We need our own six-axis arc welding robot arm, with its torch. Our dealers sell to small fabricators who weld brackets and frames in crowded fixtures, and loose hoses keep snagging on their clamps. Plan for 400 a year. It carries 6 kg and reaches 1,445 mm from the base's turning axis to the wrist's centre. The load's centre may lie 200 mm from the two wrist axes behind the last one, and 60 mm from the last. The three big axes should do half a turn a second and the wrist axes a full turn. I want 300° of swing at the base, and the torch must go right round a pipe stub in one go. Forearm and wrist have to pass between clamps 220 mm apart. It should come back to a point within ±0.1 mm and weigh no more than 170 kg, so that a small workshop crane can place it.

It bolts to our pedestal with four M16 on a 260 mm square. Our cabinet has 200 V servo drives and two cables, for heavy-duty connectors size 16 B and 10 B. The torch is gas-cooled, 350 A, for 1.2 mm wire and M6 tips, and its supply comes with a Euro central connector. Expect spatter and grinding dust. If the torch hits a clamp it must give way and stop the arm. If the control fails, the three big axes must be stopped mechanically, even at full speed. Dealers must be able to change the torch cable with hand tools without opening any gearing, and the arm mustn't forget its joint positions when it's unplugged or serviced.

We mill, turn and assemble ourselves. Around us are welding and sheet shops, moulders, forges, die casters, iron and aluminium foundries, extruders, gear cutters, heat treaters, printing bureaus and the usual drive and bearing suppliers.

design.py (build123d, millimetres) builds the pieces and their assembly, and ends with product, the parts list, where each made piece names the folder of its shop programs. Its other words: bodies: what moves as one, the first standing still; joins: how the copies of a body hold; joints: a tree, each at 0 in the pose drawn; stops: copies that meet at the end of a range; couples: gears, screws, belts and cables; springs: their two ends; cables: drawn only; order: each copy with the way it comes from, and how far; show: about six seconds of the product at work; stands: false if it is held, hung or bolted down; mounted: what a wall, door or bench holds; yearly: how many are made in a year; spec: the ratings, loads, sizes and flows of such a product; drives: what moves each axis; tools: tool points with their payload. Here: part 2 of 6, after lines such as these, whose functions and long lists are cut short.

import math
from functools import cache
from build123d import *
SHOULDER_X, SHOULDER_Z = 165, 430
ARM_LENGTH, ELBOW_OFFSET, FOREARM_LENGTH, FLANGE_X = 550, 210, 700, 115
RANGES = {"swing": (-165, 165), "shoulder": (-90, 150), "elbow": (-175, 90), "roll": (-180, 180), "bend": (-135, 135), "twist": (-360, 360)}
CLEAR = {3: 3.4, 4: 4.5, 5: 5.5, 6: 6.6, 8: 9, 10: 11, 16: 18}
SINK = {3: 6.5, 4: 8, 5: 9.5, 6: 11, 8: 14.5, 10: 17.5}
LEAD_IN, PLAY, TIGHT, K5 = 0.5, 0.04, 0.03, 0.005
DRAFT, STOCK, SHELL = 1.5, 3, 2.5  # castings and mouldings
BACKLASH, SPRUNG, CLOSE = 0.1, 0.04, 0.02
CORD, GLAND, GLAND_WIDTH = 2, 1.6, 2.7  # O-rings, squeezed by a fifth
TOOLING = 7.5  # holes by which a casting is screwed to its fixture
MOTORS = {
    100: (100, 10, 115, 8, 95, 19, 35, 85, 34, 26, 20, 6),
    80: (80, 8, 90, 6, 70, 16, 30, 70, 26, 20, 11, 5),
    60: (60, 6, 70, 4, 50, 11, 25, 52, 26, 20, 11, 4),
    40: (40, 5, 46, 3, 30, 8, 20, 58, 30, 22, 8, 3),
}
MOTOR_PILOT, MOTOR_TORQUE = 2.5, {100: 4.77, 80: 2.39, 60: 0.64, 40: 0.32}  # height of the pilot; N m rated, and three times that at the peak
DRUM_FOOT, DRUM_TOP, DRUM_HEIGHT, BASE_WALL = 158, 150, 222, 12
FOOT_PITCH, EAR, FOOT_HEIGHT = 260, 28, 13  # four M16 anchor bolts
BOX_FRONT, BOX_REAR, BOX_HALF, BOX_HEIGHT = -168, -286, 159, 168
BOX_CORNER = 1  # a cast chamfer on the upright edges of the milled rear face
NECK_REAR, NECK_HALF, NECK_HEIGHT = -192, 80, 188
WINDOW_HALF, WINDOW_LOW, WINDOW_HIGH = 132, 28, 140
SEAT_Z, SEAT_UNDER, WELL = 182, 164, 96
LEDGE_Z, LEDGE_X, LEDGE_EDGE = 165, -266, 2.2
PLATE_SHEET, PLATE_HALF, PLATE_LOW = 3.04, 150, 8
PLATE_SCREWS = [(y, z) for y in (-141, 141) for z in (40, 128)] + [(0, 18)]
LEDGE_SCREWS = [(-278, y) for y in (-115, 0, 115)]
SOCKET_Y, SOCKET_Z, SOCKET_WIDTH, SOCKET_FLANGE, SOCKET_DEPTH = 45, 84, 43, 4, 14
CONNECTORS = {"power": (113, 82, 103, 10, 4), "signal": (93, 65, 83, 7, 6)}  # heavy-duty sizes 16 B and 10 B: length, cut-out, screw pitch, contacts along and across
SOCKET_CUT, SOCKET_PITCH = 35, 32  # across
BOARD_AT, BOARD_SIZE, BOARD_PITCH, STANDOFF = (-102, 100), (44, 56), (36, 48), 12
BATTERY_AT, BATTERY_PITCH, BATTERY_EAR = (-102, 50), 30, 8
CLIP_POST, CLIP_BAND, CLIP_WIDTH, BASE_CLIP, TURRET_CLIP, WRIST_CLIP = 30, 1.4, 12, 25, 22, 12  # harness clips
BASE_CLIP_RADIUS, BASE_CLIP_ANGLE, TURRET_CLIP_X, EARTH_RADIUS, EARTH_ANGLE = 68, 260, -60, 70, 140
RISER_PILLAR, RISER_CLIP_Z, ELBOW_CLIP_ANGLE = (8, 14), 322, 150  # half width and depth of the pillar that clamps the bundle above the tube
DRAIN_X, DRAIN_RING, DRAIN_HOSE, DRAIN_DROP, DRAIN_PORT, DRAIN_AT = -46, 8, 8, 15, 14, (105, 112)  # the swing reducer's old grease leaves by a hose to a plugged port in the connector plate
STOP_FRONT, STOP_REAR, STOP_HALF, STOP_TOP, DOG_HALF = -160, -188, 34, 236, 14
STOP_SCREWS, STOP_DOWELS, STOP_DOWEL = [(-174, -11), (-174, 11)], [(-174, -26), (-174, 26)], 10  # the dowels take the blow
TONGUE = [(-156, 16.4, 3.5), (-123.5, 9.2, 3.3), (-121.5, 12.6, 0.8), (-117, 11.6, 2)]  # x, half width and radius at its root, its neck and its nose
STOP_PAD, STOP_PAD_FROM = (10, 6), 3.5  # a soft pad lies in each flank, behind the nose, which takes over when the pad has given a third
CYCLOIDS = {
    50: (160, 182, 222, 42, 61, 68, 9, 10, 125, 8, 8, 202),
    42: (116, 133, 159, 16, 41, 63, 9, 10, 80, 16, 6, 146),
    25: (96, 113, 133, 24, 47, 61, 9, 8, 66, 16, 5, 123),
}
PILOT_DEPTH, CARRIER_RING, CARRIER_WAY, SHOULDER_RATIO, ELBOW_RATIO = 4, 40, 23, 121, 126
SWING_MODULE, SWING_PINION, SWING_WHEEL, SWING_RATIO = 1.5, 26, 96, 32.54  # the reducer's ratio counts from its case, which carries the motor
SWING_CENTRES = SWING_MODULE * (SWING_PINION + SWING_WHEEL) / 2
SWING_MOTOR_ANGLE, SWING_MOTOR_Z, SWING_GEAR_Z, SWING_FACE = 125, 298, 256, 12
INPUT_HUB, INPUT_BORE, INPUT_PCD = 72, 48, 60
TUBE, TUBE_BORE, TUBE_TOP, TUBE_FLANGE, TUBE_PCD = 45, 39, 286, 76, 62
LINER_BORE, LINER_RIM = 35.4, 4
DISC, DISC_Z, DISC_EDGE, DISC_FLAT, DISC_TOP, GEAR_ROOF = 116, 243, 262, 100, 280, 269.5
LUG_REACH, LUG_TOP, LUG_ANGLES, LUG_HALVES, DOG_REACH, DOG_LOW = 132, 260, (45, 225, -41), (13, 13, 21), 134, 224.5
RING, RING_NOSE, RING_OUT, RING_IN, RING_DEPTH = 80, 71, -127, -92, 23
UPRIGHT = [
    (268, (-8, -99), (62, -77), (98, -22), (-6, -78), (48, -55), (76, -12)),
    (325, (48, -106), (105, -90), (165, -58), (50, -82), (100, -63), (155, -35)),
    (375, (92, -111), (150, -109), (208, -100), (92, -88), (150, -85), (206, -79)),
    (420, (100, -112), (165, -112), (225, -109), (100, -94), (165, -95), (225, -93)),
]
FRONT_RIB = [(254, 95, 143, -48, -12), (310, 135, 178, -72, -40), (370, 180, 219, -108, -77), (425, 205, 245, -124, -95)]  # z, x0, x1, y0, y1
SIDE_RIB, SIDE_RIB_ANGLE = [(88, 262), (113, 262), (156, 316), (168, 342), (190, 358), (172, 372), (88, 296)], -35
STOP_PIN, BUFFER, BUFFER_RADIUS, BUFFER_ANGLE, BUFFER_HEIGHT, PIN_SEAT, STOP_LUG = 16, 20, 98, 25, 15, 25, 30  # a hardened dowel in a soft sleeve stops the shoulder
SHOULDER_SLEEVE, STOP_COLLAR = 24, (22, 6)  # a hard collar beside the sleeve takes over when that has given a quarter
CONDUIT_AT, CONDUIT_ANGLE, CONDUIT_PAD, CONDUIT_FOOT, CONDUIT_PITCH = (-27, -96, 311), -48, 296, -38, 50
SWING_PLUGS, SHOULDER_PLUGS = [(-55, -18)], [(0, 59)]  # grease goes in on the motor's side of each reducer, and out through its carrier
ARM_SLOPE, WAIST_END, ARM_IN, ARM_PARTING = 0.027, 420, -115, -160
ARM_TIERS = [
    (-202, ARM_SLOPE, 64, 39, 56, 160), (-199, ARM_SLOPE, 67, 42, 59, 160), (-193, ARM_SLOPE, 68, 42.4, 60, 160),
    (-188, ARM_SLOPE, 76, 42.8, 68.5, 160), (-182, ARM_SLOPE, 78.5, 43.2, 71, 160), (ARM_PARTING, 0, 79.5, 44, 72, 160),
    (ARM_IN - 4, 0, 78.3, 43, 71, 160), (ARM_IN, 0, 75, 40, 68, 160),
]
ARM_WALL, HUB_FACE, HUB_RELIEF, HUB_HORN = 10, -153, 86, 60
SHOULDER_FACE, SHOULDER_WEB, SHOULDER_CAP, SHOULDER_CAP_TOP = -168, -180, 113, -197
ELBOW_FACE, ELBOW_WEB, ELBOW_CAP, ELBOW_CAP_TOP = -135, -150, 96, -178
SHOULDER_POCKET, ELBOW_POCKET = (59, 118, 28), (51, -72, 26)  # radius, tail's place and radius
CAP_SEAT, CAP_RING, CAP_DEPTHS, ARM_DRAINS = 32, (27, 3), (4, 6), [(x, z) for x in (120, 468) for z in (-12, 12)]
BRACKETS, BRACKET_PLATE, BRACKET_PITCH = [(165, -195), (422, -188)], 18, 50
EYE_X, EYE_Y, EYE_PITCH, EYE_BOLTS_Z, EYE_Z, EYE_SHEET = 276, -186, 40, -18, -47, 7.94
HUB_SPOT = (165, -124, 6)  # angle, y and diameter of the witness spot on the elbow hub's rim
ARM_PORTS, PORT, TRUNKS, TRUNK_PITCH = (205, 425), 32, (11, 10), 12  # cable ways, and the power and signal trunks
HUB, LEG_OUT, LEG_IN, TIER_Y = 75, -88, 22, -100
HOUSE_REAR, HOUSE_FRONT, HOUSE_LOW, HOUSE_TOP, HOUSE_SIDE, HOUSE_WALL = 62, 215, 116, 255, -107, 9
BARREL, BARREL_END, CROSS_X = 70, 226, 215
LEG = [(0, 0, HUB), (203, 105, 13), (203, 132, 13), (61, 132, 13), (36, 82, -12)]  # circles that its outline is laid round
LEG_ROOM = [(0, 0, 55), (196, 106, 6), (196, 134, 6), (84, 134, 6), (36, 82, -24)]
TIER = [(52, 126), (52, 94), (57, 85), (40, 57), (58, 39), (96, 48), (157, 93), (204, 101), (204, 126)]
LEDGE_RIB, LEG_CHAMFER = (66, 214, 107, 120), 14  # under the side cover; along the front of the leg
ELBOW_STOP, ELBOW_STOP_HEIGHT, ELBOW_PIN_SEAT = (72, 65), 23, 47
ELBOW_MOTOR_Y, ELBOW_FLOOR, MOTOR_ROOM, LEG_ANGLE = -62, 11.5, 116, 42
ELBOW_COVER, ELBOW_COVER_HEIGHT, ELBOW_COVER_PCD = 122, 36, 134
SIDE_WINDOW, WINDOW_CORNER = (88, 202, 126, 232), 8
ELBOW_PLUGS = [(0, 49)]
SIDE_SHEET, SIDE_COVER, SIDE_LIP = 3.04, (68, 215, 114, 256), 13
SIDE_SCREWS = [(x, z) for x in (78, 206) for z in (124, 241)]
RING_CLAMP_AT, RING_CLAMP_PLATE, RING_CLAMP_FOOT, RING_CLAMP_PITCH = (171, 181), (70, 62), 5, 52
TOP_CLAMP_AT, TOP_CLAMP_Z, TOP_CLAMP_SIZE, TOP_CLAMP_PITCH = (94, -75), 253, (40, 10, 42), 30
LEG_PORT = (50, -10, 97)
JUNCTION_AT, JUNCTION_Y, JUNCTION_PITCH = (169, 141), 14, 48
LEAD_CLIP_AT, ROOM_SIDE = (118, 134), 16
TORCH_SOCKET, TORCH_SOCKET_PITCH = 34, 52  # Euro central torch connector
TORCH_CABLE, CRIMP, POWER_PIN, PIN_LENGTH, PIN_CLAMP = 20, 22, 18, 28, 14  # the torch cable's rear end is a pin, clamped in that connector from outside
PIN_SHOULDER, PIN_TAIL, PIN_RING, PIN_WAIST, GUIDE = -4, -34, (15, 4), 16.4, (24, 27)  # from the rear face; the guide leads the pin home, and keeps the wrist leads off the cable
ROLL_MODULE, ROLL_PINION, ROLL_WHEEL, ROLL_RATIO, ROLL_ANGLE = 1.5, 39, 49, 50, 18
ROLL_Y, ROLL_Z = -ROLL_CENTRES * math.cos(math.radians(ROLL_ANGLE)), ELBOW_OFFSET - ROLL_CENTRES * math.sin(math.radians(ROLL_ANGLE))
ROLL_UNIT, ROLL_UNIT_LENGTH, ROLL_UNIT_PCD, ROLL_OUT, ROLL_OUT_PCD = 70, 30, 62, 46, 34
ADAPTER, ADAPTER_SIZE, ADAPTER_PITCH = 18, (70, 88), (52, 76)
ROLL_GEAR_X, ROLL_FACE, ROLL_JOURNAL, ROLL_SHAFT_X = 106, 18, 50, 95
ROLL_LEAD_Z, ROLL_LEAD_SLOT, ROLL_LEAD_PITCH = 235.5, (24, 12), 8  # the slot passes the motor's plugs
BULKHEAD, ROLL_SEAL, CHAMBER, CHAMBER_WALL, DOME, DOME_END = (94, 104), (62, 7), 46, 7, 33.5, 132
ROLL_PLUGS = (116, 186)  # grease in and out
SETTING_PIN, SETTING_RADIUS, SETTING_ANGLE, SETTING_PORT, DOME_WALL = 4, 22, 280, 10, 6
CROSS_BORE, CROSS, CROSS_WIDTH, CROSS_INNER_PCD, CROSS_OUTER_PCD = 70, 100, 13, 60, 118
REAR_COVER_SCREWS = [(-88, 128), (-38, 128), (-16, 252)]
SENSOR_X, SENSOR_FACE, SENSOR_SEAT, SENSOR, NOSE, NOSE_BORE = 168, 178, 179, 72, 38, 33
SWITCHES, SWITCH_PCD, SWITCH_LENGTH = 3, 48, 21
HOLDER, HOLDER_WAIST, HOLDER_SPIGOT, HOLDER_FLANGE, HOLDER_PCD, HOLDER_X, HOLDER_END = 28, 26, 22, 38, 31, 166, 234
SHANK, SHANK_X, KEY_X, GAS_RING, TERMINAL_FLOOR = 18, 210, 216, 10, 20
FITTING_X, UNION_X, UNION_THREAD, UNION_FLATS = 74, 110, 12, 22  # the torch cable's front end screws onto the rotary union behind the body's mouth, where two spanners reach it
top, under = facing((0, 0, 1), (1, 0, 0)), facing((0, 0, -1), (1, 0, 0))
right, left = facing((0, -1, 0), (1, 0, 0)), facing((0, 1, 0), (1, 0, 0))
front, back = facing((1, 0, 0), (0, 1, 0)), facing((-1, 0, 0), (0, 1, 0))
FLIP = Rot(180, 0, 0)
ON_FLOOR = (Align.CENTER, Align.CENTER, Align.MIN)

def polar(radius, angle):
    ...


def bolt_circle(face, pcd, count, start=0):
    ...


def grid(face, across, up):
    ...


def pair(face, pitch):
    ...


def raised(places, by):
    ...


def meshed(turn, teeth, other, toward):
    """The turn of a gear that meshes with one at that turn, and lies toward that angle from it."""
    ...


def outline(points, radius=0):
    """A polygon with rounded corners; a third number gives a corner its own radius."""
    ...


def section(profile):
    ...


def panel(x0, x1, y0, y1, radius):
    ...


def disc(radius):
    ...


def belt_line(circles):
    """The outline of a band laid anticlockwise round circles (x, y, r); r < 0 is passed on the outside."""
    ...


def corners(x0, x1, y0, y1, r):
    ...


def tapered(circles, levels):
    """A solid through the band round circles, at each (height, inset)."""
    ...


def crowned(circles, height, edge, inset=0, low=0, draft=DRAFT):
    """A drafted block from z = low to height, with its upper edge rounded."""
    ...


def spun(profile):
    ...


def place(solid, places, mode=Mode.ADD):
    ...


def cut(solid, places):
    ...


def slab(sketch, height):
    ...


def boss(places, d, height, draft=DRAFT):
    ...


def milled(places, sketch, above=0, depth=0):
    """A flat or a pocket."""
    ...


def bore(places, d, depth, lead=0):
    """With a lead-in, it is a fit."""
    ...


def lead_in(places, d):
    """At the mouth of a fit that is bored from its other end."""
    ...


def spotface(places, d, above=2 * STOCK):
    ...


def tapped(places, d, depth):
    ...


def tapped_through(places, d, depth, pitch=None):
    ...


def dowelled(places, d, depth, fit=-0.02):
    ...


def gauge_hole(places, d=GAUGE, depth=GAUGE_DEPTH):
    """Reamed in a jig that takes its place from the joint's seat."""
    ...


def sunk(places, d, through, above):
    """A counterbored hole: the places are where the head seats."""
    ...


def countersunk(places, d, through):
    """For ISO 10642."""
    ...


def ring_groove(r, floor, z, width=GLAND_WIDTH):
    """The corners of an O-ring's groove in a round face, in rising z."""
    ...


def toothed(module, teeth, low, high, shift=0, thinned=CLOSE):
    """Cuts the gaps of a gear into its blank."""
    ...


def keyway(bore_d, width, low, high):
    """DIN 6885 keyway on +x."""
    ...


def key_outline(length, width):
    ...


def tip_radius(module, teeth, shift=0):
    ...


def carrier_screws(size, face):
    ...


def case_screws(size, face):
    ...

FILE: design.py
def make_battery():
    """The pack's case, with an AA lithium cell inside."""
    with BuildPart() as pack:
        extrude(panel(-28, 28, -9, 9, 2), amount=18)
        fillet(pack.faces().sort_by(Axis.Z)[-1].edges(), 1.5)
        extrude(panel(-5, 5, -19, 19, 2), amount=BATTERY_EAR)
        bore(pair(Pos(0, 0, BATTERY_EAR) * Rot(0, 0, 90), BATTERY_PITCH), 3, BATTERY_EAR)
    return pack.part


def make_junction():
    with BuildPart() as block:
        extrude(panel(-29, 29, -14, 14, 3), amount=9)
        extrude(panel(-19, 19, -14, 14, 2), amount=60)
        for z in (23, 41):  # the lines between its three plug rows
            cut(slab(panel(-20, 20, -15, 15, 0) - panel(-18, 18, -13, 13, 1), 1), [Pos(0, 0, z)])
        bore(pair(Pos(0, 0, 9), JUNCTION_PITCH), 4, 9)
    return block.part


PIN_END, PIN_CLAMP_PLACE = PIN_SHOULDER + PIN_LENGTH, right(0, -18, PIN_CLAMP)


def make_torch_socket():
    """Its brass core takes the cable's power pin, which a set screw presses onto the bore."""
    core, guide = POWER_PIN / 2 + PLAY / 2, GUIDE[1] / 2
    with BuildPart() as socket:
        extrude(belt_line([(-TORCH_SOCKET_PITCH / 2, 0, 6), (0, 0, 20), (TORCH_SOCKET_PITCH / 2, 0, 6), (0, 0, 20)]), amount=4)
        revolve(section([(0, -14), (TORCH_SOCKET / 2 - 0.2, -14, LEAD_IN), (TORCH_SOCKET / 2 - 0.2, 4), (18, 4), (18, PIN_END + 16, 1), (13, PIN_END + 16), (13, PIN_END + 4), (0, PIN_END + 4)]), Axis.Z)
        revolve(section([(0, -14), (guide, -14), (guide, PIN_SHOULDER), (core + 1, PIN_SHOULDER), (core, PIN_SHOULDER + 1), (core, PIN_END + 0.5), (3.5, PIN_END + 0.5), (3.5, PIN_END + 4), (0, PIN_END + 4)]), Axis.Z, mode=Mode.SUBTRACT)
        bore([PIN_CLAMP_PLACE], 8, 11)
        bore(pair(Pos(0, 0, 4), TORCH_SOCKET_PITCH), CLEAR[4], 4)
    return socket.part


def make_cable_pin():
    """Crimped to the torch cable; it passes the wrist and the guide. The clamp screw stands in its waist."""
    r = POWER_PIN / 2
    with BuildPart() as pin:
        revolve(section([(3.5, PIN_TAIL), (CRIMP / 2, PIN_TAIL, 1), (CRIMP / 2, PIN_SHOULDER, LEAD_IN), (r, PIN_SHOULDER), *ring_groove(r, PIN_RING[0] / 2, PIN_RING[1]), *ring_groove(r, PIN_WAIST / 2, PIN_CLAMP, 9),
                         (r, PIN_END, 2), (3.5, PIN_END)]), Axis.Z)
    return pin.part


def make_cable_fitting():
    """Crimped to the torch cable's front end. z = 0 is its face, which seats metal on metal."""
    with BuildPart() as fitting:
        with BuildSketch():
            RegularPolygon(UNION_FLATS / 2, 6, major_radius=False)
        extrude(amount=-18)
        revolve(section([(0, FITTING_X - UNION_X), (CRIMP / 2 - 0.2, FITTING_X - UNION_X, 1), (CRIMP / 2 - 0.2, -18), (0, -18)]), Axis.Z)
        bore([Location()], 16, UNION_THREAD + GLAND)
        bore([Location()], 7, UNION_X - FITTING_X)
    return fitting.part


def make_cable_terminal():
    """The turning half of the torch cable's rotary union. z = 0 is its shoulder, which seats metal on metal; its nose meets the gas ring."""
    nose = TERMINAL_FLOOR - GLAND
    with BuildPart() as terminal:
        with BuildSketch(Plane.XY.offset(-3.5)):
            RegularPolygon(12, 6, major_radius=False)
        extrude(amount=-7.5)
        revolve(section([(0, -29), (8, -29, 0.5), (8, -24), (9.5, -24), (9.5, -20), (8, -20), (8, -4), (HOLDER_SPIGOT / 2, -4), (HOLDER_SPIGOT / 2, 0), (8, 0), (8, 13, 0.8), (7, 13), (7, nose, 0.3), (0, nose)]), Axis.Z)
        bore([Pos(0, 0, nose)], 7, nose + 29)
    return terminal.part


def make_cable_swivel():
    """The standing half, whose tail screws into the cable's fitting; sliding contacts inside pass the current and the crash switches' circuit."""
    shoulder = UNION_X - HOLDER_X
    end = shoulder - UNION_THREAD
    with BuildPart() as swivel:
        revolve(section([(3.5, end), (8, end, 0.8), (8, shoulder), (10.5, shoulder), (10.5, -32), (13, -32, 1), (13, -11.1, 0.5), (8.05, -11.1), (8.05, -19.95), (9.55, -19.95), (9.55, -24.05), (8.05, -24.05),
                         (8.05, -29.1), (3.5, -29.1)]), Axis.Z)
        with BuildSketch(Plane.XY.offset(shoulder)):
            RegularPolygon(UNION_FLATS / 2, 6, major_radius=False)
            Circle(3.5, mode=Mode.SUBTRACT)
        extrude(amount=9)
    return swivel.part


def make_circlip():
    """DIN 472, 72 x 2.5, as it sits in its groove."""
    with BuildPart() as circlip:
        with BuildSketch():
            Circle(SENSOR / 2 + 1.5)
            with Locations((1.5, 0)):
                Circle(SENSOR / 2 - 3.5, mode=Mode.SUBTRACT)
            with Locations((SENSOR / 2 - 4, -11.5), (SENSOR / 2 - 4, 11.5)):
                Circle(3.4)
                Circle(1.5, mode=Mode.SUBTRACT)
            add(panel(0, SENSOR, -8, 8, 0), mode=Mode.SUBTRACT)
        extrude(amount=2.5)
    return circlip.part


def make_crash_switch():
    """z = 0 is the tip of its plunger, pressed in; it is set by its thread to open 0.3 further out."""
    with BuildPart() as switch:
        revolve(section([(0, -SWITCH_LENGTH), (2.5, -SWITCH_LENGTH, 0.3), (2.5, -1.2), (1, -1.2), (1, 0, 0.3), (0, 0)]), Axis.Z)
    return switch.part


# ---- Base
SLOPE = math.tan(math.radians(DRAFT))
ANCHORS = grid(top(0, 0, FOOT_HEIGHT - 2), FOOT_PITCH, FOOT_PITCH)


def round_base(angle, radius, z):
    """A place inside the drum, with x toward the axis and z down."""
    return under(0, 0, z) * Rot(0, 0, angle) * Pos(radius, 0) * Rot(0, 0, 180)


BASE_POST, EARTH_STUD, DRAIN = round_base(BASE_CLIP_ANGLE, BASE_CLIP_RADIUS, SEAT_UNDER), round_base(EARTH_ANGLE, EARTH_RADIUS, SEAT_UNDER), under(DRAIN_X, 0, SEAT_UNDER)


@cache
def base_outside():
    """As cast, with its machining stock."""
    half = FOOT_PITCH / 2
    with BuildPart() as base:
        revolve(Plane.XZ * outline([(0, -STOCK), (DRUM_FOOT, -STOCK), (DRUM_TOP, DRUM_HEIGHT, 6), (WELL + 1.5, DRUM_HEIGHT, 2), (WELL, SEAT_Z + STOCK, 3), (0, SEAT_Z + STOCK)]), Axis.Z)
        add(crowned(corners(NECK_REAR - 3, -115, -NECK_HALF - 3, NECK_HALF + 3, 16), NECK_HEIGHT + STOCK, 9, low=-STOCK, draft=1))
        fillet(base.edges(Select.NEW), 10)
        add(crowned(corners(BOX_REAR - 30, BOX_FRONT + 2, -BOX_HALF, BOX_HALF, 16), BOX_HEIGHT, 7, low=-STOCK, draft=1))
        fillet(base.edges(Select.NEW), 8)
        for ears in ([(60, -100, 10), (half, -half, EAR), (half, half, EAR), (60, 100, 10)], [(-60, 100, 10), (-half, half, EAR), (-200, half, EAR), (-200, -half, EAR), (-half, -half, EAR), (-60, -100, 10)]):
            add(crowned(ears, FOOT_HEIGHT, 3, low=-STOCK, draft=2))
            fillet(base.edges(Select.NEW), 6)
        cut(slab(outline([(BOX_REAR - 5.3, -10), (BOX_REAR - 2, 190), (-400, 190), (-400, -10)]), 400), [right(0, 200, 0)])
        for side in (-1, 1):
            wedge = outline([(BOX_CORNER + 3, 3 * side), (-12, 3 * side), (-12, -(12 + BOX_CORNER) * side)])
            cut(slab(wedge, BOX_HEIGHT + 20), [Pos(BOX_REAR, side * BOX_HALF, 0) * Rot(side, 0.5, 0) * Pos(0, 0, -10)])
    return base.part


@cache
def base_room():
    with BuildPart() as room:
        revolve(Plane.XZ * outline([(0, -STOCK), (DRUM_FOOT - BASE_WALL, -STOCK), (DRUM_TOP - BASE_WALL, DRUM_HEIGHT - BASE_WALL, 8), (WELL + BASE_WALL, DRUM_HEIGHT - BASE_WALL, 8),
                                    (WELL + BASE_WALL - 2, SEAT_UNDER - STOCK, 8), (0, SEAT_UNDER - STOCK)]), Axis.Z)
        place(slab(panel(BASE_WALL - NECK_HALF, NECK_HALF - BASE_WALL, 16, 150, 10), 80), [front(-190, 0, 0)])
        add(crowned(corners(BOX_REAR + BASE_WALL, BOX_FRONT - BASE_WALL, BASE_WALL - BOX_HALF, BOX_HALF - BASE_WALL, 8), BOX_HEIGHT - BASE_WALL, 4, low=BASE_WALL, draft=1))
        place(slab(panel(-WINDOW_HALF, WINDOW_HALF, WINDOW_LOW, WINDOW_HIGH, 10), 40), [front(BOX_REAR - 20, 0, 0)])
    return room.part


def make_base():
    with BuildPart() as base:
        add(base_outside())
        add(base_room(), mode=Mode.SUBTRACT)
        milled([under(0, 0, 0)], disc(420), 10)
        milled([back(BOX_REAR, 0, 0)], disc(330), 20)
        milled([top(0, 0, LEDGE_Z)], panel(BOX_REAR - 40, LEDGE_X, -200, 200, 0), 10)
        cut(slab(outline([(-LEDGE_EDGE, -2 * LEDGE_EDGE), (2 * LEDGE_EDGE, LEDGE_EDGE), (-LEDGE_EDGE, LEDGE_EDGE)]), 400), [right(BOX_REAR, 200, LEDGE_Z)])  # room for the plate's bend
        milled([top(0, 0, NECK_HEIGHT)], panel(NECK_REAR - 30, STOP_FRONT + 1, -NECK_HALF - 30, NECK_HALF + 30, 0), 10)
        bore([top(0, 0, SEAT_Z + STOCK)], CYCLOIDS[50][0] + PLAY, STOCK, lead=LEAD_IN)
        spotface([under(0, 0, SEAT_UNDER)], 152)
        bore([top(0, 0, SEAT_Z)], TUBE, SEAT_Z - SEAT_UNDER + STOCK, lead=LEAD_IN)
        lead_in([under(0, 0, SEAT_UNDER)], TUBE)
        bore(carrier_screws(50, under(0, 0, SEAT_UNDER)), CLEAR[10], SEAT_Z - SEAT_UNDER)
        bore([top(DRAIN_X, 0, SEAT_Z)], DRAIN_RING + 2 * CORD + 0.4, GLAND)
        tapped_through([DRAIN], 8, SEAT_Z - SEAT_UNDER, 1)
        tapped([*bolt_circle(under(0, 0, SEAT_UNDER), TUBE_PCD, 3), BASE_POST, EARTH_STUD], 5, 10)
        spotface(ANCHORS, 32)
        bore(ANCHORS, CLEAR[16], FOOT_HEIGHT)
        tapped([top(x, y, NECK_HEIGHT) for x, y in STOP_SCREWS], 10, 21)
        dowelled([top(x, y, NECK_HEIGHT) for x, y in STOP_DOWELS], STOP_DOWEL, 20)
        gauge_hole([top(*polar(LUG_REACH - 9, LUG_ANGLES[1]), DRUM_HEIGHT)], 8, 6)
        tapped([top(x, y, LEDGE_Z) for x, y in LEDGE_SCREWS], 5, 10)
        tapped_through([back(BOX_REAR, y, z) for y, z in PLATE_SCREWS], 5, 15)
    return base.part


PLATE_FACE = BOX_REAR - PLATE_SHEET
SOCKETS = {kind: back(PLATE_FACE, side * SOCKET_Y, SOCKET_Z) for kind, side in zip(CONNECTORS, (1, -1))}
SOCKET_SCREWS = [hole for kind, at in SOCKETS.items() for hole in grid(at, SOCKET_PITCH, CONNECTORS[kind][2])]
DRAIN_PLACE = back(PLATE_FACE, *DRAIN_AT)
BOARD_PLACE = front(BOX_REAR + STANDOFF, *BOARD_AT)
BATTERY_PLACE = front(BOX_REAR, *BATTERY_AT)
STANDOFF_SCREWS, BATTERY_SCREWS = grid(back(PLATE_FACE, *BOARD_AT), *BOARD_PITCH), pair(back(PLATE_FACE, *BATTERY_AT) * Rot(0, 0, 90), BATTERY_PITCH)


def make_connector_plate():
    t = PLATE_SHEET
    with BuildPart() as plate:
        extrude(right(0, PLATE_HALF, 0) * outline([(BOX_REAR, PLATE_LOW), (BOX_REAR, LEDGE_Z, t), (LEDGE_X - 2, LEDGE_Z), (LEDGE_X - 2, LEDGE_Z + t), (PLATE_FACE, LEDGE_Z + t, 2 * t), (PLATE_FACE, PLATE_LOW)]),
                amount=2 * PLATE_HALF, dir=(0, -1, 0))
        bore([back(PLATE_FACE, y, z) for y, z in PLATE_SCREWS] + [top(x, y, LEDGE_Z + t) for x, y in LEDGE_SCREWS], CLEAR[5], t)
        for kind, at in SOCKETS.items():
            milled([at], panel(-SOCKET_CUT / 2, SOCKET_CUT / 2, -CONNECTORS[kind][1] / 2, CONNECTORS[kind][1] / 2, 3), 0, t)
        tapped_through(SOCKET_SCREWS, 4, t)
        bore(STANDOFF_SCREWS + BATTERY_SCREWS, CLEAR[3], t)
        bore([DRAIN_PLACE], DRAIN_PORT + 0.4, t)
    return plate.part


def make_battery_board():
    with BuildPart() as board:
        with BuildSketch():
            Rectangle(*BOARD_SIZE)
        extrude(amount=1.6)
        bore(grid(top(0, 0, 1.6), *BOARD_PITCH), 3.2, 1.6)
    return board.part


STOP_POST = [(STOP_REAR, -STOP_HALF), (STOP_FRONT, -STOP_HALF), (STOP_FRONT, STOP_HALF), (STOP_REAR, STOP_HALF)]
STOP_HEAD = [(x, side * half, radius) for side in (-1, 1) for x, half, radius in [(STOP_REAR - 2, STOP_HALF + 2, 4), (STOP_FRONT + 4, STOP_HALF + 2, 4), *TONGUE][::-side]]
TONGUE_ANGLE = math.degrees(math.atan2(TONGUE[0][1] - TONGUE[1][1], TONGUE[1][0] - TONGUE[0][0]))
STOP_PADS = [Pos(TONGUE[1][0], side * TONGUE[1][1], (DOG_LOW + STOP_TOP) / 2) * Rot(0, 0, -side * TONGUE_ANGLE) * face(-STOP_PAD[0] / 2 - STOP_PAD_FROM, 0, 0) for face, side in ((left, 1), (right, -1))]


def make_swing_stop():
    with BuildPart() as stop:
        extrude(Pos(0, 0, NECK_HEIGHT) * outline(STOP_POST, 4), amount=STOP_TOP - NECK_HEIGHT)
        extrude(Pos(0, 0, DOG_LOW) * outline(STOP_HEAD, 4), amount=STOP_TOP - DOG_LOW)
        sunk([top(x, y, STOP_TOP - 11) for x, y in STOP_SCREWS], 10, STOP_TOP - NECK_HEIGHT - 11, 11)
        dowelled([under(x, y, NECK_HEIGHT) for x, y in STOP_DOWELS], STOP_DOWEL, 21, fit=0.02)
    return stop.part


def make_stop_pad():
    with BuildPart() as pad:
        Box(STOP_PAD[0], STOP_TOP - DOG_LOW, STOP_PAD[1], align=ON_FLOOR)
    return pad.part


CABLE_TUBE = [(TUBE_BORE / 2, -5, 1), (TUBE_FLANGE / 2, -5, 0.5), (TUBE_FLANGE / 2, 0, 0.5), (TUBE / 2 - PLAY / 2, 0), (TUBE / 2 - PLAY / 2, TUBE_TOP - SEAT_UNDER, 1), (TUBE_BORE / 2, TUBE_TOP - SEAT_UNDER, 1)]


def make_cable_tube():
    with BuildPart() as tube:
        revolve(section(CABLE_TUBE), Axis.Z)
        bore(bolt_circle(under(0, 0, -5), TUBE_PCD, 3), CLEAR[5], 5)
        tapped_through(bolt_circle(under(0, 0, -5), TUBE_PCD, 3, 60), 3, 5)
    return tube.part


def make_tube_liner():
    """Keeps the harness off the steel tube; both mouths are rounded. z runs down from the tube's flange."""
    bore_r, r, end = LINER_BORE / 2, TUBE_BORE / 2 - 0.3, SEAT_UNDER - 5 - TUBE_TOP - 2
    with BuildPart() as liner:
        revolve(Plane.XZ * outline([(bore_r, end, 1.2), (r, end), (r, 0), (TUBE_FLANGE / 2, 0), (TUBE_FLANGE / 2, LINER_RIM, 1), (bore_r, LINER_RIM, 6)]), Axis.Z)
        bore(bolt_circle(top(0, 0, LINER_RIM), TUBE_PCD, 3), SINK[5], LINER_RIM)
        bore(bolt_circle(top(0, 0, LINER_RIM), TUBE_PCD, 3, 60), CLEAR[3], LINER_RIM)
    return liner.part


# ---- Turret
SWING_MOTOR = Rot(0, 0, SWING_MOTOR_ANGLE) * Pos(SWING_CENTRES, 0, 0)
SHOULDER_MOTOR = left(SHOULDER_X, RING_IN, SHOULDER_Z)
TURRET_POST = SHOULDER_MOTOR * Pos(TURRET_CLIP_X, 0)
RISER_POST = left(BASE_CLIP / 2 + 8, -BASE_CLIP / 2 - CLIP_BAND - CLIP_POST, RISER_CLIP_Z)
TURRET_GATE = Rot(0, 0, 75) * Pos(DISC, 0, DISC_Z + 2)
LUG_HOLES = [top(*polar(LUG_REACH - 9, angle), LUG_TOP) for angle in LUG_ANGLES[:2]] + [top(DOG_REACH - 9, 0, LUG_TOP)]
SHOULDER_STOPS = [right(SHOULDER_X, RING_IN - 19, SHOULDER_Z) * Rot(0, 0, -end - BUFFER_ANGLE - side * 12.5) * Pos(0, BUFFER_RADIUS) for end, side in zip(RANGES["shoulder"], (-1, 1))]
CONDUIT = Pos(*CONDUIT_AT[:2], 0) * Rot(0, 0, CONDUIT_ANGLE)
CONDUIT_SCREWS = pair(CONDUIT * Pos(CONDUIT_FOOT, 0, CONDUIT_PAD) * Rot(0, 0, 90), CONDUIT_PITCH)


def upright_section(z, *points):
    with BuildSketch() as sketch:
        with BuildLine():
            ThreePointArc(*points[:3])
            Line(points[2], points[5])
            ThreePointArc(*points[:2:-1])
            Line(points[3], points[0])
        make_face()
        fillet(sketch.vertices(), 4)
    return Pos(0, 0, z) * sketch.sketch


@cache
def turret_disc():
    """With the upright, as cast."""
    low = DISC_Z - STOCK
    with BuildPart() as foot:
        revolve(Plane.XZ * outline([(0, low), (DISC - 0.5, low), (DISC, DISC_Z + 2), (DISC - 0.5, DISC_EDGE, 5), (DISC_FLAT, DISC_TOP, 5), (0, DISC_TOP)]), Axis.Z)
        place(crowned(corners(-54, 54, -54, 54, 20), SWING_MOTOR_Z + STOCK - DISC_Z - 2, 0), [SWING_MOTOR * Pos(0, 0, DISC_Z + 2)])
        fillet(foot.edges(Select.NEW), 4)
        for angle, half in zip(LUG_ANGLES, LUG_HALVES):
            place(crowned([(100, -half - 9, 8), (LUG_REACH - 9, -half, 8), (LUG_REACH - 9, half, 8), (100, half + 9, 8)], LUG_TOP - DISC_Z - 2, 3), [Rot(0, 0, angle) * Pos(0, 0, DISC_Z + 2)])
        fillet(foot.edges(Select.NEW), 4)
        loft([upright_section(*row) for row in UPRIGHT])
        fillet(foot.edges(Select.NEW), 8)
        place(crowned(corners(-9, 9, -32, 32, 7), CONDUIT_PAD + STOCK - DISC_EDGE, 0), [CONDUIT * Pos(CONDUIT_FOOT, 0, DISC_EDGE)])
        place(crowned(corners(100, DOG_REACH + 1, -DOG_HALF - 10, DOG_HALF + 10, 5), 14, 0), [Pos(0, 0, DISC_Z + 2)])  # the dog's root, which passes above the stop
        place(crowned(corners(DISC - 2, DOG_REACH + 1, -DOG_HALF, DOG_HALF, 5), DISC_Z + 2 - DOG_LOW, 0), [under(0, 0, DISC_Z + 2)])
        boss([top(0, 0, DISC_TOP - 1)], 76, 1 + STOCK, 10)
        (x, y, _), (half, depth) = RISER_POST.position, RISER_PILLAR
        place(slab(panel(x - half, x + half, y - depth, y, 3), RISER_CLIP_Z + 9 - DISC_TOP), [Pos(0, 0, DISC_TOP - 1)])
    return foot.part


@cache
def turret_ring():
    ring = right(SHOULDER_X, 0, SHOULDER_Z)
    with BuildPart() as ribbed:
        loft([Pos(0, 0, z) * panel(*sides, 5) for z, *sides in FRONT_RIB])
        place(slab(outline(SIDE_RIB, 4), 13), [Rot(0, 0, SIDE_RIB_ANGLE) * right(0, 6.5, 0)])
        place(spun([(40, -RING_IN - STOCK), (RING_NOSE, -RING_IN - STOCK), (RING, 107), (RING, -RING_OUT + STOCK, 1), (62, -RING_OUT + STOCK), (62, 100), (40, 100)]), [ring])
        place(slab(outline([(20, 50), (60, 30), (60, 56), (52, 63), (43, 64, 1.5), (42, 71, 1.5), (30, 71, 1.5)], 3), 12), [ring * Pos(0, 0, -RING_IN - 1)])
        for at, span in zip(SHOULDER_STOPS, ((8 - STOP_LUG, 8), (-8, STOP_LUG - 8))):
            place(slab(panel(*span, RING_NOSE - 10 - BUFFER_RADIUS, 8, 3), -19), [at])
    return ribbed.part


def gear_well():
    return spun([(0, DISC_Z - 30), (73, DISC_Z - 30), (74, DISC_Z + 2), (73, GEAR_ROOF - STOCK, 3), (0, GEAR_ROOF - STOCK)])


@cache
def turret_casting():
    with BuildPart() as casting:
        add(turret_disc())
        add(turret_ring())
        add(gear_well(), mode=Mode.SUBTRACT)
    return casting.part

def make_turret():
    ring, pad = right(SHOULDER_X, RING_OUT, SHOULDER_Z), SWING_MOTOR * Pos(0, 0, SWING_MOTOR_Z)
    with BuildPart() as turret:
        add(turret_casting())
        bore(LUG_HOLES, TOOLING, LUG_TOP - DOG_LOW)
        bore(SHOULDER_STOPS, TOOLING, 70)
        gauge_hole(LUG_HOLES[1:2], 8, LUG_TOP - DISC_Z)
        gauge_hole([back(SHOULDER_X - RING, RING_OUT + 8, SHOULDER_Z)])
        spotface([under(0, 0, DISC_Z)], 2 * DISC - 6)
        milled([TURRET_GATE * under(0, 0, DISC_EDGE - DISC_Z)], panel(-2, 60, -36, 36, 0), 25)  # where the gate was
        bore([under(0, 0, DISC_Z)], CYCLOIDS[50][1] + PLAY, 7.5, lead=2 * LEAD_IN)
        bore([under(0, 0, DISC_Z)], 153, GEAR_ROOF - DISC_Z)
        tapped(case_screws(50, under(0, 0, DISC_Z)), 8, 13)
        spotface([top(0, 0, DISC_TOP + 1)], 78, 25)
        bore([top(0, 0, DISC_TOP + 1)], 62, 8, lead=LEAD_IN)
        bore([top(0, 0, DISC_TOP + 1)], 50, 12)
        milled([pad], panel(-58, 58, -58, 58, 10), 6)
        bore([pad], MOTORS[100][4] + PLAY, MOTOR_PILOT + GLAND, lead=LEAD_IN)
        bore([pad], 46, SWING_MOTOR_Z - SWING_GEAR_Z + 2)
        tapped(bolt_circle(pad, MOTORS[100][2], 4, 45), 8, 14)
        milled([CONDUIT * Pos(CONDUIT_FOOT, 0, CONDUIT_PAD)], panel(-15, 15, -38, 38, 10), 6)
        tapped(CONDUIT_SCREWS, 4, 10)
        tapped_through([top(x, y, DISC_TOP) for x, y in SWING_PLUGS], 8, 14, 1)
        spotface([ring], 2 * RING + 4)
        bore([ring], CYCLOIDS[42][1] + PLAY, RING_DEPTH, lead=2 * LEAD_IN)
        tapped(case_screws(42, ring), 6, 16)
        spotface([SHOULDER_MOTOR], 150, 30)
        bore([SHOULDER_MOTOR], MOTORS[100][4] + PLAY, MOTOR_PILOT + GLAND, lead=LEAD_IN)
        bore([SHOULDER_MOTOR], 84, RING_IN - RING_OUT - RING_DEPTH)
        tapped_through([TURRET_POST], 5, 13)
        tapped_through([RISER_POST], 5, RISER_PILLAR[1])
        tapped_through(bolt_circle(SHOULDER_MOTOR, MOTORS[100][2], 4, 45), 8, 13)
        tapped_through([left(SHOULDER_X + x, RING_IN, SHOULDER_Z + z) for x, z in SHOULDER_PLUGS], 8, 13, 1)
    return turret.part


def make_conduit_elbow():
    """Leads an optional conduit out from the swing axis; x runs through its clamp."""
    height, flange = CONDUIT_AT[2], 324
    with BuildPart() as elbow:
        loft([front(x, 0, z) * disc(r) for x, z, r in ((-6, height, 19), (-18, height + 9, 19), (CONDUIT_FOOT + 3, flange, 18))])
        place(spun([(0, 0), (21, 0), (21, 16, 2), (0, 16)]), [front(-8, 0, height)])
        place(slab(panel(-31, 31, -10, 10, 2), 13), [front(-7, 0, height)])  # ears of the clamp
        place(slab(panel(-11, 11, DISC_TOP + 1 - height, 0, 2), 13), [front(-7, 0, height)])
        place(slab(panel(-20, 20, CONDUIT_PAD + 2 - flange, 20, 3), 7), [front(CONDUIT_FOOT - 3.5, 0, flange)])
        place(slab(panel(-8, 8, -31, 31, 6), 6), [Pos(CONDUIT_FOOT, 0, CONDUIT_PAD)])
        revolve(front(CONDUIT_FOOT - 3, 0, flange) * disc(17.5), Axis((CONDUIT_FOOT - 3, 30, 0), (0, 0, -1)), 100)
        revolve(front(CONDUIT_FOOT - 3, 0, flange) * disc(14), Axis((CONDUIT_FOOT - 3, 30, 0), (0, 0, -1)), 101, mode=Mode.SUBTRACT)
        loft([front(x, 0, z) * disc(14) for x, z in ((2, height), (-6, height + 1), (-18, height + 9), (CONDUIT_FOOT + 3, flange), (CONDUIT_FOOT - 3.5, flange))], ruled=True, mode=Mode.SUBTRACT)
        bore(pair(Pos(CONDUIT_FOOT, 0, CONDUIT_PAD + 6) * Rot(0, 0, 90), CONDUIT_PITCH), CLEAR[4], 6)
    return elbow.part


PINION_BOSS, SWING_SET_SCREW = 17.5, 24
SWING_WHEEL_BLANK = [(INPUT_BORE / 2, 0), (INPUT_HUB / 2 + PLAY / 2, 0), (INPUT_HUB / 2 + PLAY / 2, -3, LEAD_IN), (42, -3, 0.5), (42, 0), (tip_radius(SWING_MODULE, SWING_WHEEL), 0),
                     (tip_radius(SWING_MODULE, SWING_WHEEL), SWING_FACE), (INPUT_BORE / 2, SWING_FACE, 0.5)]
SWING_PINION_BLANK = [(9.5 + PLAY / 4, 0, 0.3), (tip_radius(SWING_MODULE, SWING_PINION), 0), (tip_radius(SWING_MODULE, SWING_PINION), SWING_FACE + 1), (PINION_BOSS, SWING_FACE + 1), (PINION_BOSS, 36, 0.5), (9.5 + PLAY / 4, 36, LEAD_IN)]


def make_swing_wheel():
    with BuildPart() as wheel:
        revolve(section(SWING_WHEEL_BLANK), Axis.Z)
        toothed(SWING_MODULE, SWING_WHEEL, 0, SWING_FACE, thinned=BACKLASH)
        sunk(bolt_circle(top(0, 0, 6.5), INPUT_PCD, 6), 5, 6.5, 6)
    return wheel.part


def make_swing_pinion():
    with BuildPart() as pinion:
        revolve(section(SWING_PINION_BLANK), Axis.Z)
        toothed(SWING_MODULE, SWING_PINION, 0, SWING_FACE + 1, thinned=BACKLASH)
        keyway(19, 6, 0, 36)
        tapped_through([front(PINION_BOSS, 0, SWING_SET_SCREW)], 5, 6.5)
    return pinion.part


# ---- Lower arm
ARM_BUFFER = left(polar(BUFFER_RADIUS, -BUFFER_ANGLE)[0], ARM_IN - 1, polar(BUFFER_RADIUS, -BUFFER_ANGLE)[1])
EYE_SCREWS = pair(right(EYE_X, EYE_Y, EYE_BOLTS_Z), EYE_PITCH)


def arm_outline(y, slope, shoulder, waist, elbow, waist_from):
    blend = 260
    band = [(0, 0, shoulder), (waist_from + 40, -waist - blend, -blend), (WAIST_END - 40, -waist - blend, -blend), (ARM_LENGTH, 0, elbow), (WAIST_END - 40, waist + blend, -blend), (waist_from + 40, waist + blend, -blend)]
    return Pos(0, y, 0) * Rot(0, 0, math.degrees(math.atan(slope))) * right(0, 0, 0) * belt_line(band)


@cache
def arm_outside():
    with BuildPart() as arm:
        loft([arm_outline(*tier) for tier in ARM_TIERS], ruled=True)
        cut(spun([(0, 0), (HUB_RELIEF, 0, 3), (HUB_RELIEF + 1, 40), (0, 40)]), [left(0, HUB_FACE + STOCK, 0)])
        cut(tapered(corners(-100, HUB_HORN, -100, 100, 5), [(0, 0), (40, -1)]), [left(0, HUB_FACE + STOCK, 0)])
    return arm.part


def arm_pocket(x, radius, tail, tail_radius):
    circles = [(x, 0, radius), (x + tail, 0, tail_radius)]
    return tapered(circles, [(-ARM_IN + ARM_WALL, 1.5), (196, 0), (230, -0.9)]).moved(right(0, 0, 0))


@cache
def arm_room():
    """Both pockets and the tunnel between them; the pockets run on outside as the core's prints."""
    half, floor = ARM_TIERS[1][3] - ARM_WALL + 1, ARM_IN - ARM_WALL - 0.5
    with BuildPart() as room:
        add(arm_pocket(0, *SHOULDER_POCKET))
        add(arm_pocket(ARM_LENGTH, *ELBOW_POCKET))
        loft([front(x, 0, 0) * panel(ARM_TIERS[0][0] + ARM_SLOPE * x + ARM_WALL + 1, floor, -half, half, 8) for x in (105, ARM_LENGTH - 68)])
        cut(spun([(0, 100), (96, 100), (96, 160), (76, 176), (60, -SHOULDER_WEB + 2), (0, -SHOULDER_WEB + 2)]), [right(0, 0, 0)])
        cut(spun([(0, 100), (69, 100), (68, 140), (54, -ELBOW_WEB + 2), (0, -ELBOW_WEB + 2)]), [right(ARM_LENGTH, 0, 0)])
        cut(slab(panel(EYE_X - 42, EYE_X + 42, -45, 2, 8), -45), [right(0, -205, 0)])  # pad under the eye plate
        cut(slab(disc(STOP_PIN / 2 + 5), -PIN_SEAT - 5), [ARM_BUFFER])
    return room.part


def make_lower_arm():
    shoulder, elbow = left(0, HUB_FACE, 0), left(ARM_LENGTH, ARM_IN, 0)
    with BuildPart() as arm:
        add(arm_outside())
        add(arm_room(), mode=Mode.SUBTRACT)
        bore([left(x, ARM_IN, z) for x, z in ARM_DRAINS], TOOLING, ARM_WALL + 1)
        spotface([shoulder], 2 * HUB_RELIEF - 6)
        for face, size, seat, web, cap, x in ((shoulder, 42, SHOULDER_FACE, SHOULDER_WEB, SHOULDER_CAP, 0), (elbow, 25, ELBOW_FACE, ELBOW_WEB, ELBOW_CAP, ARM_LENGTH)):
            depth = face.position.Y - seat
            bore([face], CYCLOIDS[size][1] + 3, depth - PILOT_DEPTH)
            bore([face * Pos(0, 0, PILOT_DEPTH - depth)], CYCLOIDS[size][0] + PLAY, PILOT_DEPTH, lead=LEAD_IN)
            spotface([right(x, web, 0)], cap + 1.5)
            bore([right(x, web, 0)], CAP_SEAT, CAP_DEPTHS[0], lead=LEAD_IN)
            bore([right(x, web, 0)], CAP_RING[0] + 1, CAP_DEPTHS[1])
            tapped_through([right(x, web + CAP_DEPTHS[1], 0)], 8, seat - web - CAP_DEPTHS[1], 1)  # grease outlet, under the cap
            bore(carrier_screws(size, right(x, web, 0)), CLEAR[CYCLOIDS[size][7]], seat - web)
        for x, y in BRACKETS:
            milled([right(x, y, 0)], panel(-BRACKET_PLATE / 2 - 0.5, BRACKET_PLATE / 2 + 0.5, -70, 70, 0), 12)
            tapped(pair(right(x, y, 0) * Rot(0, 0, 90), BRACKET_PITCH), 5, 10)
        milled([right(0, EYE_Y, 0)], panel(EYE_X - 36, EYE_X + 36, -70, -4, 10), 15)
        milled([right(0, EYE_Y, 0)], outline([(EYE_X - 70, -80), (EYE_X - 14, -36, 10), (EYE_X + 14, -36, 10), (EYE_X + 70, -80)]), 15, 22)  # room for a shackle
        tapped(EYE_SCREWS, 8, 15)
        ports = [left(x, ARM_IN - 1, 0) for x in ARM_PORTS]
        spotface(ports, PORT + 8)
        bore(ports, PORT, ARM_WALL + 1, lead=LEAD_IN)
        spotface([ARM_BUFFER], SHOULDER_SLEEVE + 2)
        bore([ARM_BUFFER], STOP_PIN - TIGHT, PIN_SEAT, lead=LEAD_IN)
        gauge_hole([top(0, SHOULDER_FACE, ARM_TIERS[5][2]), top(ARM_LENGTH, ELBOW_FACE - 5, ARM_TIERS[5][4])])
        gauge_hole([Pos(ARM_LENGTH, HUB_SPOT[1], 0) * Rot(0, HUB_SPOT[0], 0) * Pos(0, 0, ARM_TIERS[6][4])], HUB_SPOT[2], 2)
    return arm.part


def cap_section(diameter, height):
    """A cup whose spigot is pushed into an O-ring in the link's web."""
    r, spigot, lean = diameter / 2, CAP_RING[0] / 2 + 0.1, height * SLOPE
    return outline([(0, height), (r - lean, height, 1.5), (r, 0), (r - SHELL, 0), (r - lean - SHELL, height - SHELL, 1), (spigot + 0.4, height - SHELL, 0.5), (spigot, -1), (spigot, -CAP_DEPTHS[0]),
                    (spigot - 0.5, 0.4 - CAP_DEPTHS[1]), (spigot - 1.5, 0.4 - CAP_DEPTHS[1]), (spigot - 2, height - SHELL, 0.5), (0, height - SHELL)])


def make_shoulder_cap():
    with BuildPart() as cap:
        revolve(Plane.XZ * cap_section(SHOULDER_CAP, SHOULDER_WEB - SHOULDER_CAP_TOP), Axis.Z)
    return cap.part


def make_elbow_cap():
    with BuildPart() as cap:
        revolve(Plane.XZ * cap_section(ELBOW_CAP, ELBOW_WEB - ELBOW_CAP_TOP), Axis.Z)
    return cap.part


BRACKET_OUTLINE = [(-36, 0), (36, 0), (36, 6, 1), (33, 9, 3.5), (33, 50, 2), (9, 60, 3.5), (9, 70, 3.5), (15, 72, 1), (15, 88, 2), (5, 88, 1), (5, 80, 3.3), (-5, 80, 3.3), (-5, 88, 1), (-15, 88, 2), (-15, 72, 1), (-9, 70, 3.5), (-9, 60, 3.5), (-33, 50, 2),
                   (-33, 9, 3.5), (-36, 6, 1)]
BRACKET_EYE, BRACKET_SEAT = (27, 36), 12  # height and diameter


def make_arm_bracket():
    """Holds an optional conduit; y stands out from the arm."""
    with BuildPart() as bracket:
        extrude(outline(BRACKET_OUTLINE), amount=BRACKET_PLATE / 2, both=True)
        bore([top(0, BRACKET_EYE[0], BRACKET_PLATE / 2)], BRACKET_EYE[1], BRACKET_PLATE)
        spotface(pair(left(0, BRACKET_SEAT, 0), BRACKET_PITCH), SINK[5], 50)
        bore(pair(right(0, 0, 0), BRACKET_PITCH), CLEAR[5], BRACKET_SEAT)
    return bracket.part


EYE_OUTLINE = [(-EYE_PITCH / 2, 0, 10), (0, EYE_Z - EYE_BOLTS_Z, 16), (EYE_PITCH / 2, 0, 10)]


def make_eye_plate():
    with BuildPart() as plate:
        extrude(belt_line(EYE_OUTLINE), amount=EYE_SHEET)
        bore(pair(top(0, 0, EYE_SHEET), EYE_PITCH), CLEAR[8], EYE_SHEET)
        bore([top(*EYE_OUTLINE[1][:2], EYE_SHEET)], 17, EYE_SHEET)
    return plate.part


# ---- Elbow housing
ELBOW_MOTOR = left(0, ELBOW_MOTOR_Y, 0) * Rot(0, 0, -90 - LEG_ANGLE)
ELBOW_COVER_PLACE = left(0, LEG_IN, 0)
ELBOW_COVER_SCREWS = bolt_circle(ELBOW_COVER_PLACE, ELBOW_COVER_PCD, 4, 135 - LEG_ANGLE)
ROLL_DRIVE = front(HOUSE_REAR, ROLL_Y, ROLL_Z)
TORCH_SOCKET_PLACE = back(HOUSE_REAR, 0, ELBOW_OFFSET) * Rot(0, 0, 90)
JUNCTION = right(JUNCTION_AT[0], JUNCTION_Y, JUNCTION_AT[1])
JUNCTION_SCREWS = pair(JUNCTION * under(0, 0, -9), JUNCTION_PITCH)
ELBOW_BUFFER = right(ELBOW_STOP[0], TIER_Y + 1, ELBOW_STOP[1])
ELBOW_CLIP = Rot(0, 90 - ELBOW_CLIP_ANGLE, 0) * Rot(0, 0, 90) * Pos(0, 0, HUB + 3)
LEAD_CLIP = right(LEAD_CLIP_AT[0], ROOM_SIDE, LEAD_CLIP_AT[1]) * Rot(0, 0, -90)
ROLL_PLUG_PLACES = [left(x, BARREL, ELBOW_OFFSET) for x in ROLL_PLUGS]
PINION_TURN, SETTING_HOLE = meshed(0, ROLL_WHEEL, ROLL_PINION, 180 + ROLL_ANGLE), Pos(*polar(SETTING_RADIUS, SETTING_ANGLE))
SETTING_PORT_PLACE = ROLL_DRIVE * Rot(0, 0, PINION_TURN) * SETTING_HOLE * under(0, 0, DOME_END - HOUSE_REAR)
ROLL_LEAD_WAY = back(HOUSE_REAR, ROLL_Y, ROLL_LEAD_Z)
TOP_CLAMP = top(*TOP_CLAMP_AT, TOP_CLAMP_Z)


def parted(circles, out, inward, edge):
    """A block along y, drafted both ways from y = 0, with its edges rounded."""
    with BuildPart() as block:
        add(tapered(circles, [(-inward, inward * SLOPE), (0, 0), (-out, -out * SLOPE)]))
        fillet([*block.faces().sort_by(Axis.Z)[0].edges(), *block.faces().sort_by(Axis.Z)[-1].edges()], edge)
    return block.part.moved(right(0, 0, 0))


def leg_chamfer(inset):
    """A wedge along the leg's front edge, which runs out at both ends."""
    lean = math.atan2(LEG[1][1], LEG[1][0]) + math.asin((HUB - LEG[1][2]) / math.hypot(*LEG[1][:2]))
    edge = Rot(0, -math.degrees(lean), 0) * Pos(0, LEG_OUT, -HUB - LEG_OUT * SLOPE)
    with BuildPart() as wedge:
        loft([edge * front(along, 0, 0) * outline([(-4, -4), (size + inset + 4, -4), (-4, size + inset + 4)]) for along, size in ((0, 3), (45, LEG_CHAMFER), (185, LEG_CHAMFER), (205, 3))], ruled=True)
    return wedge.part


@cache
def elbow_outside():
    with BuildPart() as house:
        add(parted(LEG, LEG_OUT, LEG_IN, 9))
        add(parted(corners(HOUSE_REAR - 5, HOUSE_FRONT + 2, HOUSE_LOW - 2, HOUSE_TOP + 2, 9), HOUSE_SIDE - STOCK, LEG_IN + 4, 3))
        fillet(house.edges(Select.NEW), 3)
        place(spun([(0, HOUSE_REAR - 4), (BARREL, HOUSE_REAR - 2), (BARREL, BARREL_END + 2), (0, BARREL_END + 4)]), [front(0, 0, ELBOW_OFFSET)])
        extrude(right(0, LEG_OUT + 4, 0) * outline(TIER, 3), amount=LEG_OUT + 4 - TIER_Y, dir=(0, -1, 0), taper=3)
        fillet(house.edges(Select.NEW), 3)
        add(leg_chamfer(0), mode=Mode.SUBTRACT)
        place(crowned(corners(*LEDGE_RIB, 4), LEG_OUT + 4 - HOUSE_SIDE - 1, 2.5), [right(0, LEG_OUT + 4, 0)])
        boss([right(0, LEG_OUT + 4, 0)], 138, 4 + STOCK)
        boss([left(0, LEG_IN - 4, 0)], 143, 4 + STOCK)
        boss([ELBOW_CLIP * Pos(0, 0, -6)], 16, 6)
        place(crowned(corners(HOUSE_FRONT - 6, BARREL_END + 1, 206, 246, 3), 35, 1), [right(0, -38, 0)])
    return house.part


def roll_chamber():
    """The grease room of the roll gears and the crossed roller bearing."""
    barrel, axis = BARREL - HOUSE_WALL - 2, front(0, 0, ELBOW_OFFSET)
    with BuildPart() as chamber:
        place(spun([(0, BULKHEAD[1]), (barrel, BULKHEAD[1], 3), (barrel, 202, 3), (CHAMBER, 206), (CHAMBER, BARREL_END + 6), (0, BARREL_END + 6)]), [axis])
        place(slab(panel(0.5 - CHAMBER, BARREL, 0.5 - CHAMBER, BARREL, 5), BARREL_END + 6), [axis], Mode.INTERSECT)
        place(spun([(0, 0), (28, 0), (28, BULKHEAD[1] - HOUSE_REAR - 12), (DOME, BULKHEAD[1] - HOUSE_REAR - 12), (DOME, DOME_END - HOUSE_REAR - 12, 2), (0, DOME_END - HOUSE_REAR - 12)]), [ROLL_DRIVE * Pos(0, 0, 12)])
        place(slab(disc(ROLL_JOURNAL / 2 + 2), BULKHEAD[1] - BULKHEAD[0] + 2), [axis * Pos(0, 0, BULKHEAD[0] - 1)])
    return chamber.part


@cache
def elbow_room():
    outside, axis = CHAMBER + CHAMBER_WALL, front(0, 0, ELBOW_OFFSET)
    with BuildPart() as room:
        place(slab(belt_line(LEG_ROOM), LEG_IN - LEG_OUT - 2 * HOUSE_WALL), [right(0, LEG_IN - HOUSE_WALL, 0)])
        cut(spun([(0, 0), (68, 0), (70, 40), (0, 40)]), [right(0, ELBOW_MOTOR_Y + STOCK, 0)])
        add(leg_chamfer(1.4 * HOUSE_WALL), mode=Mode.SUBTRACT)
        place(slab(panel(HOUSE_REAR + 12, HOUSE_FRONT - 11, HOUSE_LOW + 10, HOUSE_TOP - 11, 8), 115), [right(0, ROOM_SIDE, 0)])
        place(spun([(0, HOUSE_REAR + 12.5), (BARREL - HOUSE_WALL - 2, HOUSE_REAR + 12.5, 3), (BARREL - HOUSE_WALL - 2, BULKHEAD[1]), (0, BULKHEAD[1])]), [axis])
        place(slab(panel(*SIDE_WINDOW, WINDOW_CORNER), 20), [right(0, -95, 0)])
        cut(slab(panel(-outside, BARREL, -outside, BARREL, 12), HOUSE_FRONT - BULKHEAD[0]), [axis * Pos(0, 0, BULKHEAD[0])])
        cut(spun([(0, 0), (DOME + DOME_WALL, 0), (DOME + DOME_WALL, DOME_END + DOME_WALL - HOUSE_REAR, 4), (0, DOME_END + DOME_WALL - HOUSE_REAR)]), [ROLL_DRIVE])
        add(roll_chamber())
        place(spun([(0, -LEG_IN - 6), (54, -LEG_IN - 6), (54, 50), (29, 50), (29, 77), (53, 77), (53.5, 95), (0, 95)]), [right(0, 0, 0)])
        cut(slab(disc(8), 12), [right(x, -92, z) for x, z in SIDE_SCREWS] + raised(ELBOW_COVER_SCREWS, -16))
        cut(slab(belt_line([(0, 0, STOP_PIN / 2 + 6), (-18, 10, STOP_PIN / 2 + 3)]), -ELBOW_PIN_SEAT - 6), [ELBOW_BUFFER])
        cut(slab(panel(-31, 37, -19, 19, 6), 14), [JUNCTION * Pos(0, 0, STOCK - 14)])
    return room.part


def make_elbow_housing():
    flange, seat = right(0, LEG_OUT, 0), front(BARREL_END, 0, ELBOW_OFFSET)
    with BuildPart() as house:
        add(elbow_outside())
        add(elbow_room(), mode=Mode.SUBTRACT)
        spotface([flange], 140, 20)
        bore([flange], CYCLOIDS[25][1] + PLAY, ELBOW_MOTOR_Y - LEG_OUT - ELBOW_FLOOR, lead=2 * LEAD_IN)
        tapped(case_screws(25, flange), 5, 13)
        milled([right(140, HOUSE_SIDE, 190)], disc(220), 10)
        tapped([right(x, HOUSE_SIDE, z) for x, z in SIDE_SCREWS], 3, 9)
        spotface([ELBOW_BUFFER], BUFFER + 2)
        bore([ELBOW_BUFFER], STOP_PIN - TIGHT, ELBOW_PIN_SEAT, lead=LEAD_IN)
        milled([JUNCTION], panel(-34, 33, -14.9, 14.9, 10), 5)
        spotface(JUNCTION_SCREWS, 16, 30)
        bore(JUNCTION_SCREWS, CLEAR[4], 9)
        tapped_through([left(LEAD_CLIP_AT[0], LEG_IN + 4, LEAD_CLIP_AT[1])], 5, LEG_IN + 4 - ROOM_SIDE)
        tapped([ELBOW_CLIP], 5, 10)
        tapped_through(ROLL_PLUG_PLACES, 8, HOUSE_WALL + 3, 1)
        gauge_hole([top(0, LEG_OUT + 13, HUB - 2), left(CROSS_X + 3, BARREL, ELBOW_OFFSET)])
        milled([TOP_CLAMP], panel(-26, 26, -55, 7, 7), 20)
        tapped_through(pair(TOP_CLAMP, TOP_CLAMP_PITCH), 4, 12)
        spotface([ELBOW_COVER_PLACE], 148)
        bore([ELBOW_COVER_PLACE], MOTOR_ROOM, LEG_IN - ELBOW_MOTOR_Y)
        tapped(ELBOW_COVER_SCREWS, 4, 10)
        bore([ELBOW_MOTOR], MOTORS[80][4] + PLAY, MOTOR_PILOT + GLAND, lead=LEAD_IN)
        tapped_through(bolt_circle(ELBOW_MOTOR * under(0, 0, -ELBOW_FLOOR), MOTORS[80][2], 4, 45), 6, ELBOW_FLOOR)
        tapped_through([ELBOW_MOTOR * under(x, -y, -ELBOW_FLOOR) for x, y in ELBOW_PLUGS], 8, ELBOW_FLOOR, 1)
        spotface([seat], 2 * BARREL + 20)
        bore([seat], CROSS + PLAY, BARREL_END - CROSS_X, lead=LEAD_IN)
        tapped(bolt_circle(seat, CROSS_OUTER_PCD, 16), 4, 10)
        bore([front(BULKHEAD[1], 0, ELBOW_OFFSET)], *ROLL_SEAL, lead=LEAD_IN)
        milled([back(HOUSE_REAR, 0, 0)], panel(-140, 100, -310, -HOUSE_LOW - 3, 0), 20)
        bore([ROLL_DRIVE * FLIP], ROLL_UNIT + PLAY, 31, lead=LEAD_IN)
        bore([ROLL_DRIVE * FLIP], 2 * tip_radius(ROLL_MODULE, ROLL_PINION) + 1.5, BULKHEAD[1] - HOUSE_REAR)
        tapped_through([SETTING_PORT_PLACE], SETTING_PORT, DOME_WALL, 1)
        tapped_through(grid(ROLL_DRIVE * FLIP, *ADAPTER_PITCH), 5, 13)
        milled([ROLL_LEAD_WAY], key_outline(*ROLL_LEAD_SLOT), 0, 14)
        tapped([back(HOUSE_REAR, y, z) for y, z in REAR_COVER_SCREWS] + pair(TORCH_SOCKET_PLACE, TORCH_SOCKET_PITCH), 4, 9)
        bore([TORCH_SOCKET_PLACE], TORCH_SOCKET, 14)
        spotface([back(*LEG_PORT)], PORT + 8)
        bore([back(*LEG_PORT)], PORT, 24)
    return house.part


SIDE_FACE = HOUSE_SIDE - SIDE_SHEET
RING_CLAMP = right(RING_CLAMP_AT[0], SIDE_FACE, RING_CLAMP_AT[1])
RING_CLAMP_SCREWS = pair(RING_CLAMP * under(0, 0, -SIDE_SHEET), RING_CLAMP_PITCH)


def make_side_cover():
    (x0, x1, low, knee), t = SIDE_COVER, SIDE_SHEET
    lip, across = polar(SIDE_LIP, 45), polar(t, 135)
    with BuildPart() as cover:
        extrude(front(x0, 0, 0) * outline([(HOUSE_SIDE, low), (HOUSE_SIDE, knee, t), (HOUSE_SIDE + lip[0], knee + lip[1]), (HOUSE_SIDE + lip[0] + across[0], knee + lip[1] + across[1]),
                                           (SIDE_FACE, knee + t * math.tan(math.pi / 8), 2 * t), (SIDE_FACE, low)]), amount=x1 - x0, dir=(1, 0, 0))
        countersunk([right(x, SIDE_FACE, z) for x, z in SIDE_SCREWS], 3, t)
        bore(RING_CLAMP_SCREWS, CLEAR[4], t)
    return cover.part


def ring_clamp_outline():
    with BuildSketch() as sketch:
        Circle(25)
        RectangleRounded(RING_CLAMP_PLATE[0] - 2, 17, 1.5)
        fillet(sketch.vertices().filter_by(lambda v: abs(math.hypot(v.X, v.Y) - 25) < 0.01 and abs(v.Y) > 1), 3.5)
    return sketch.sketch
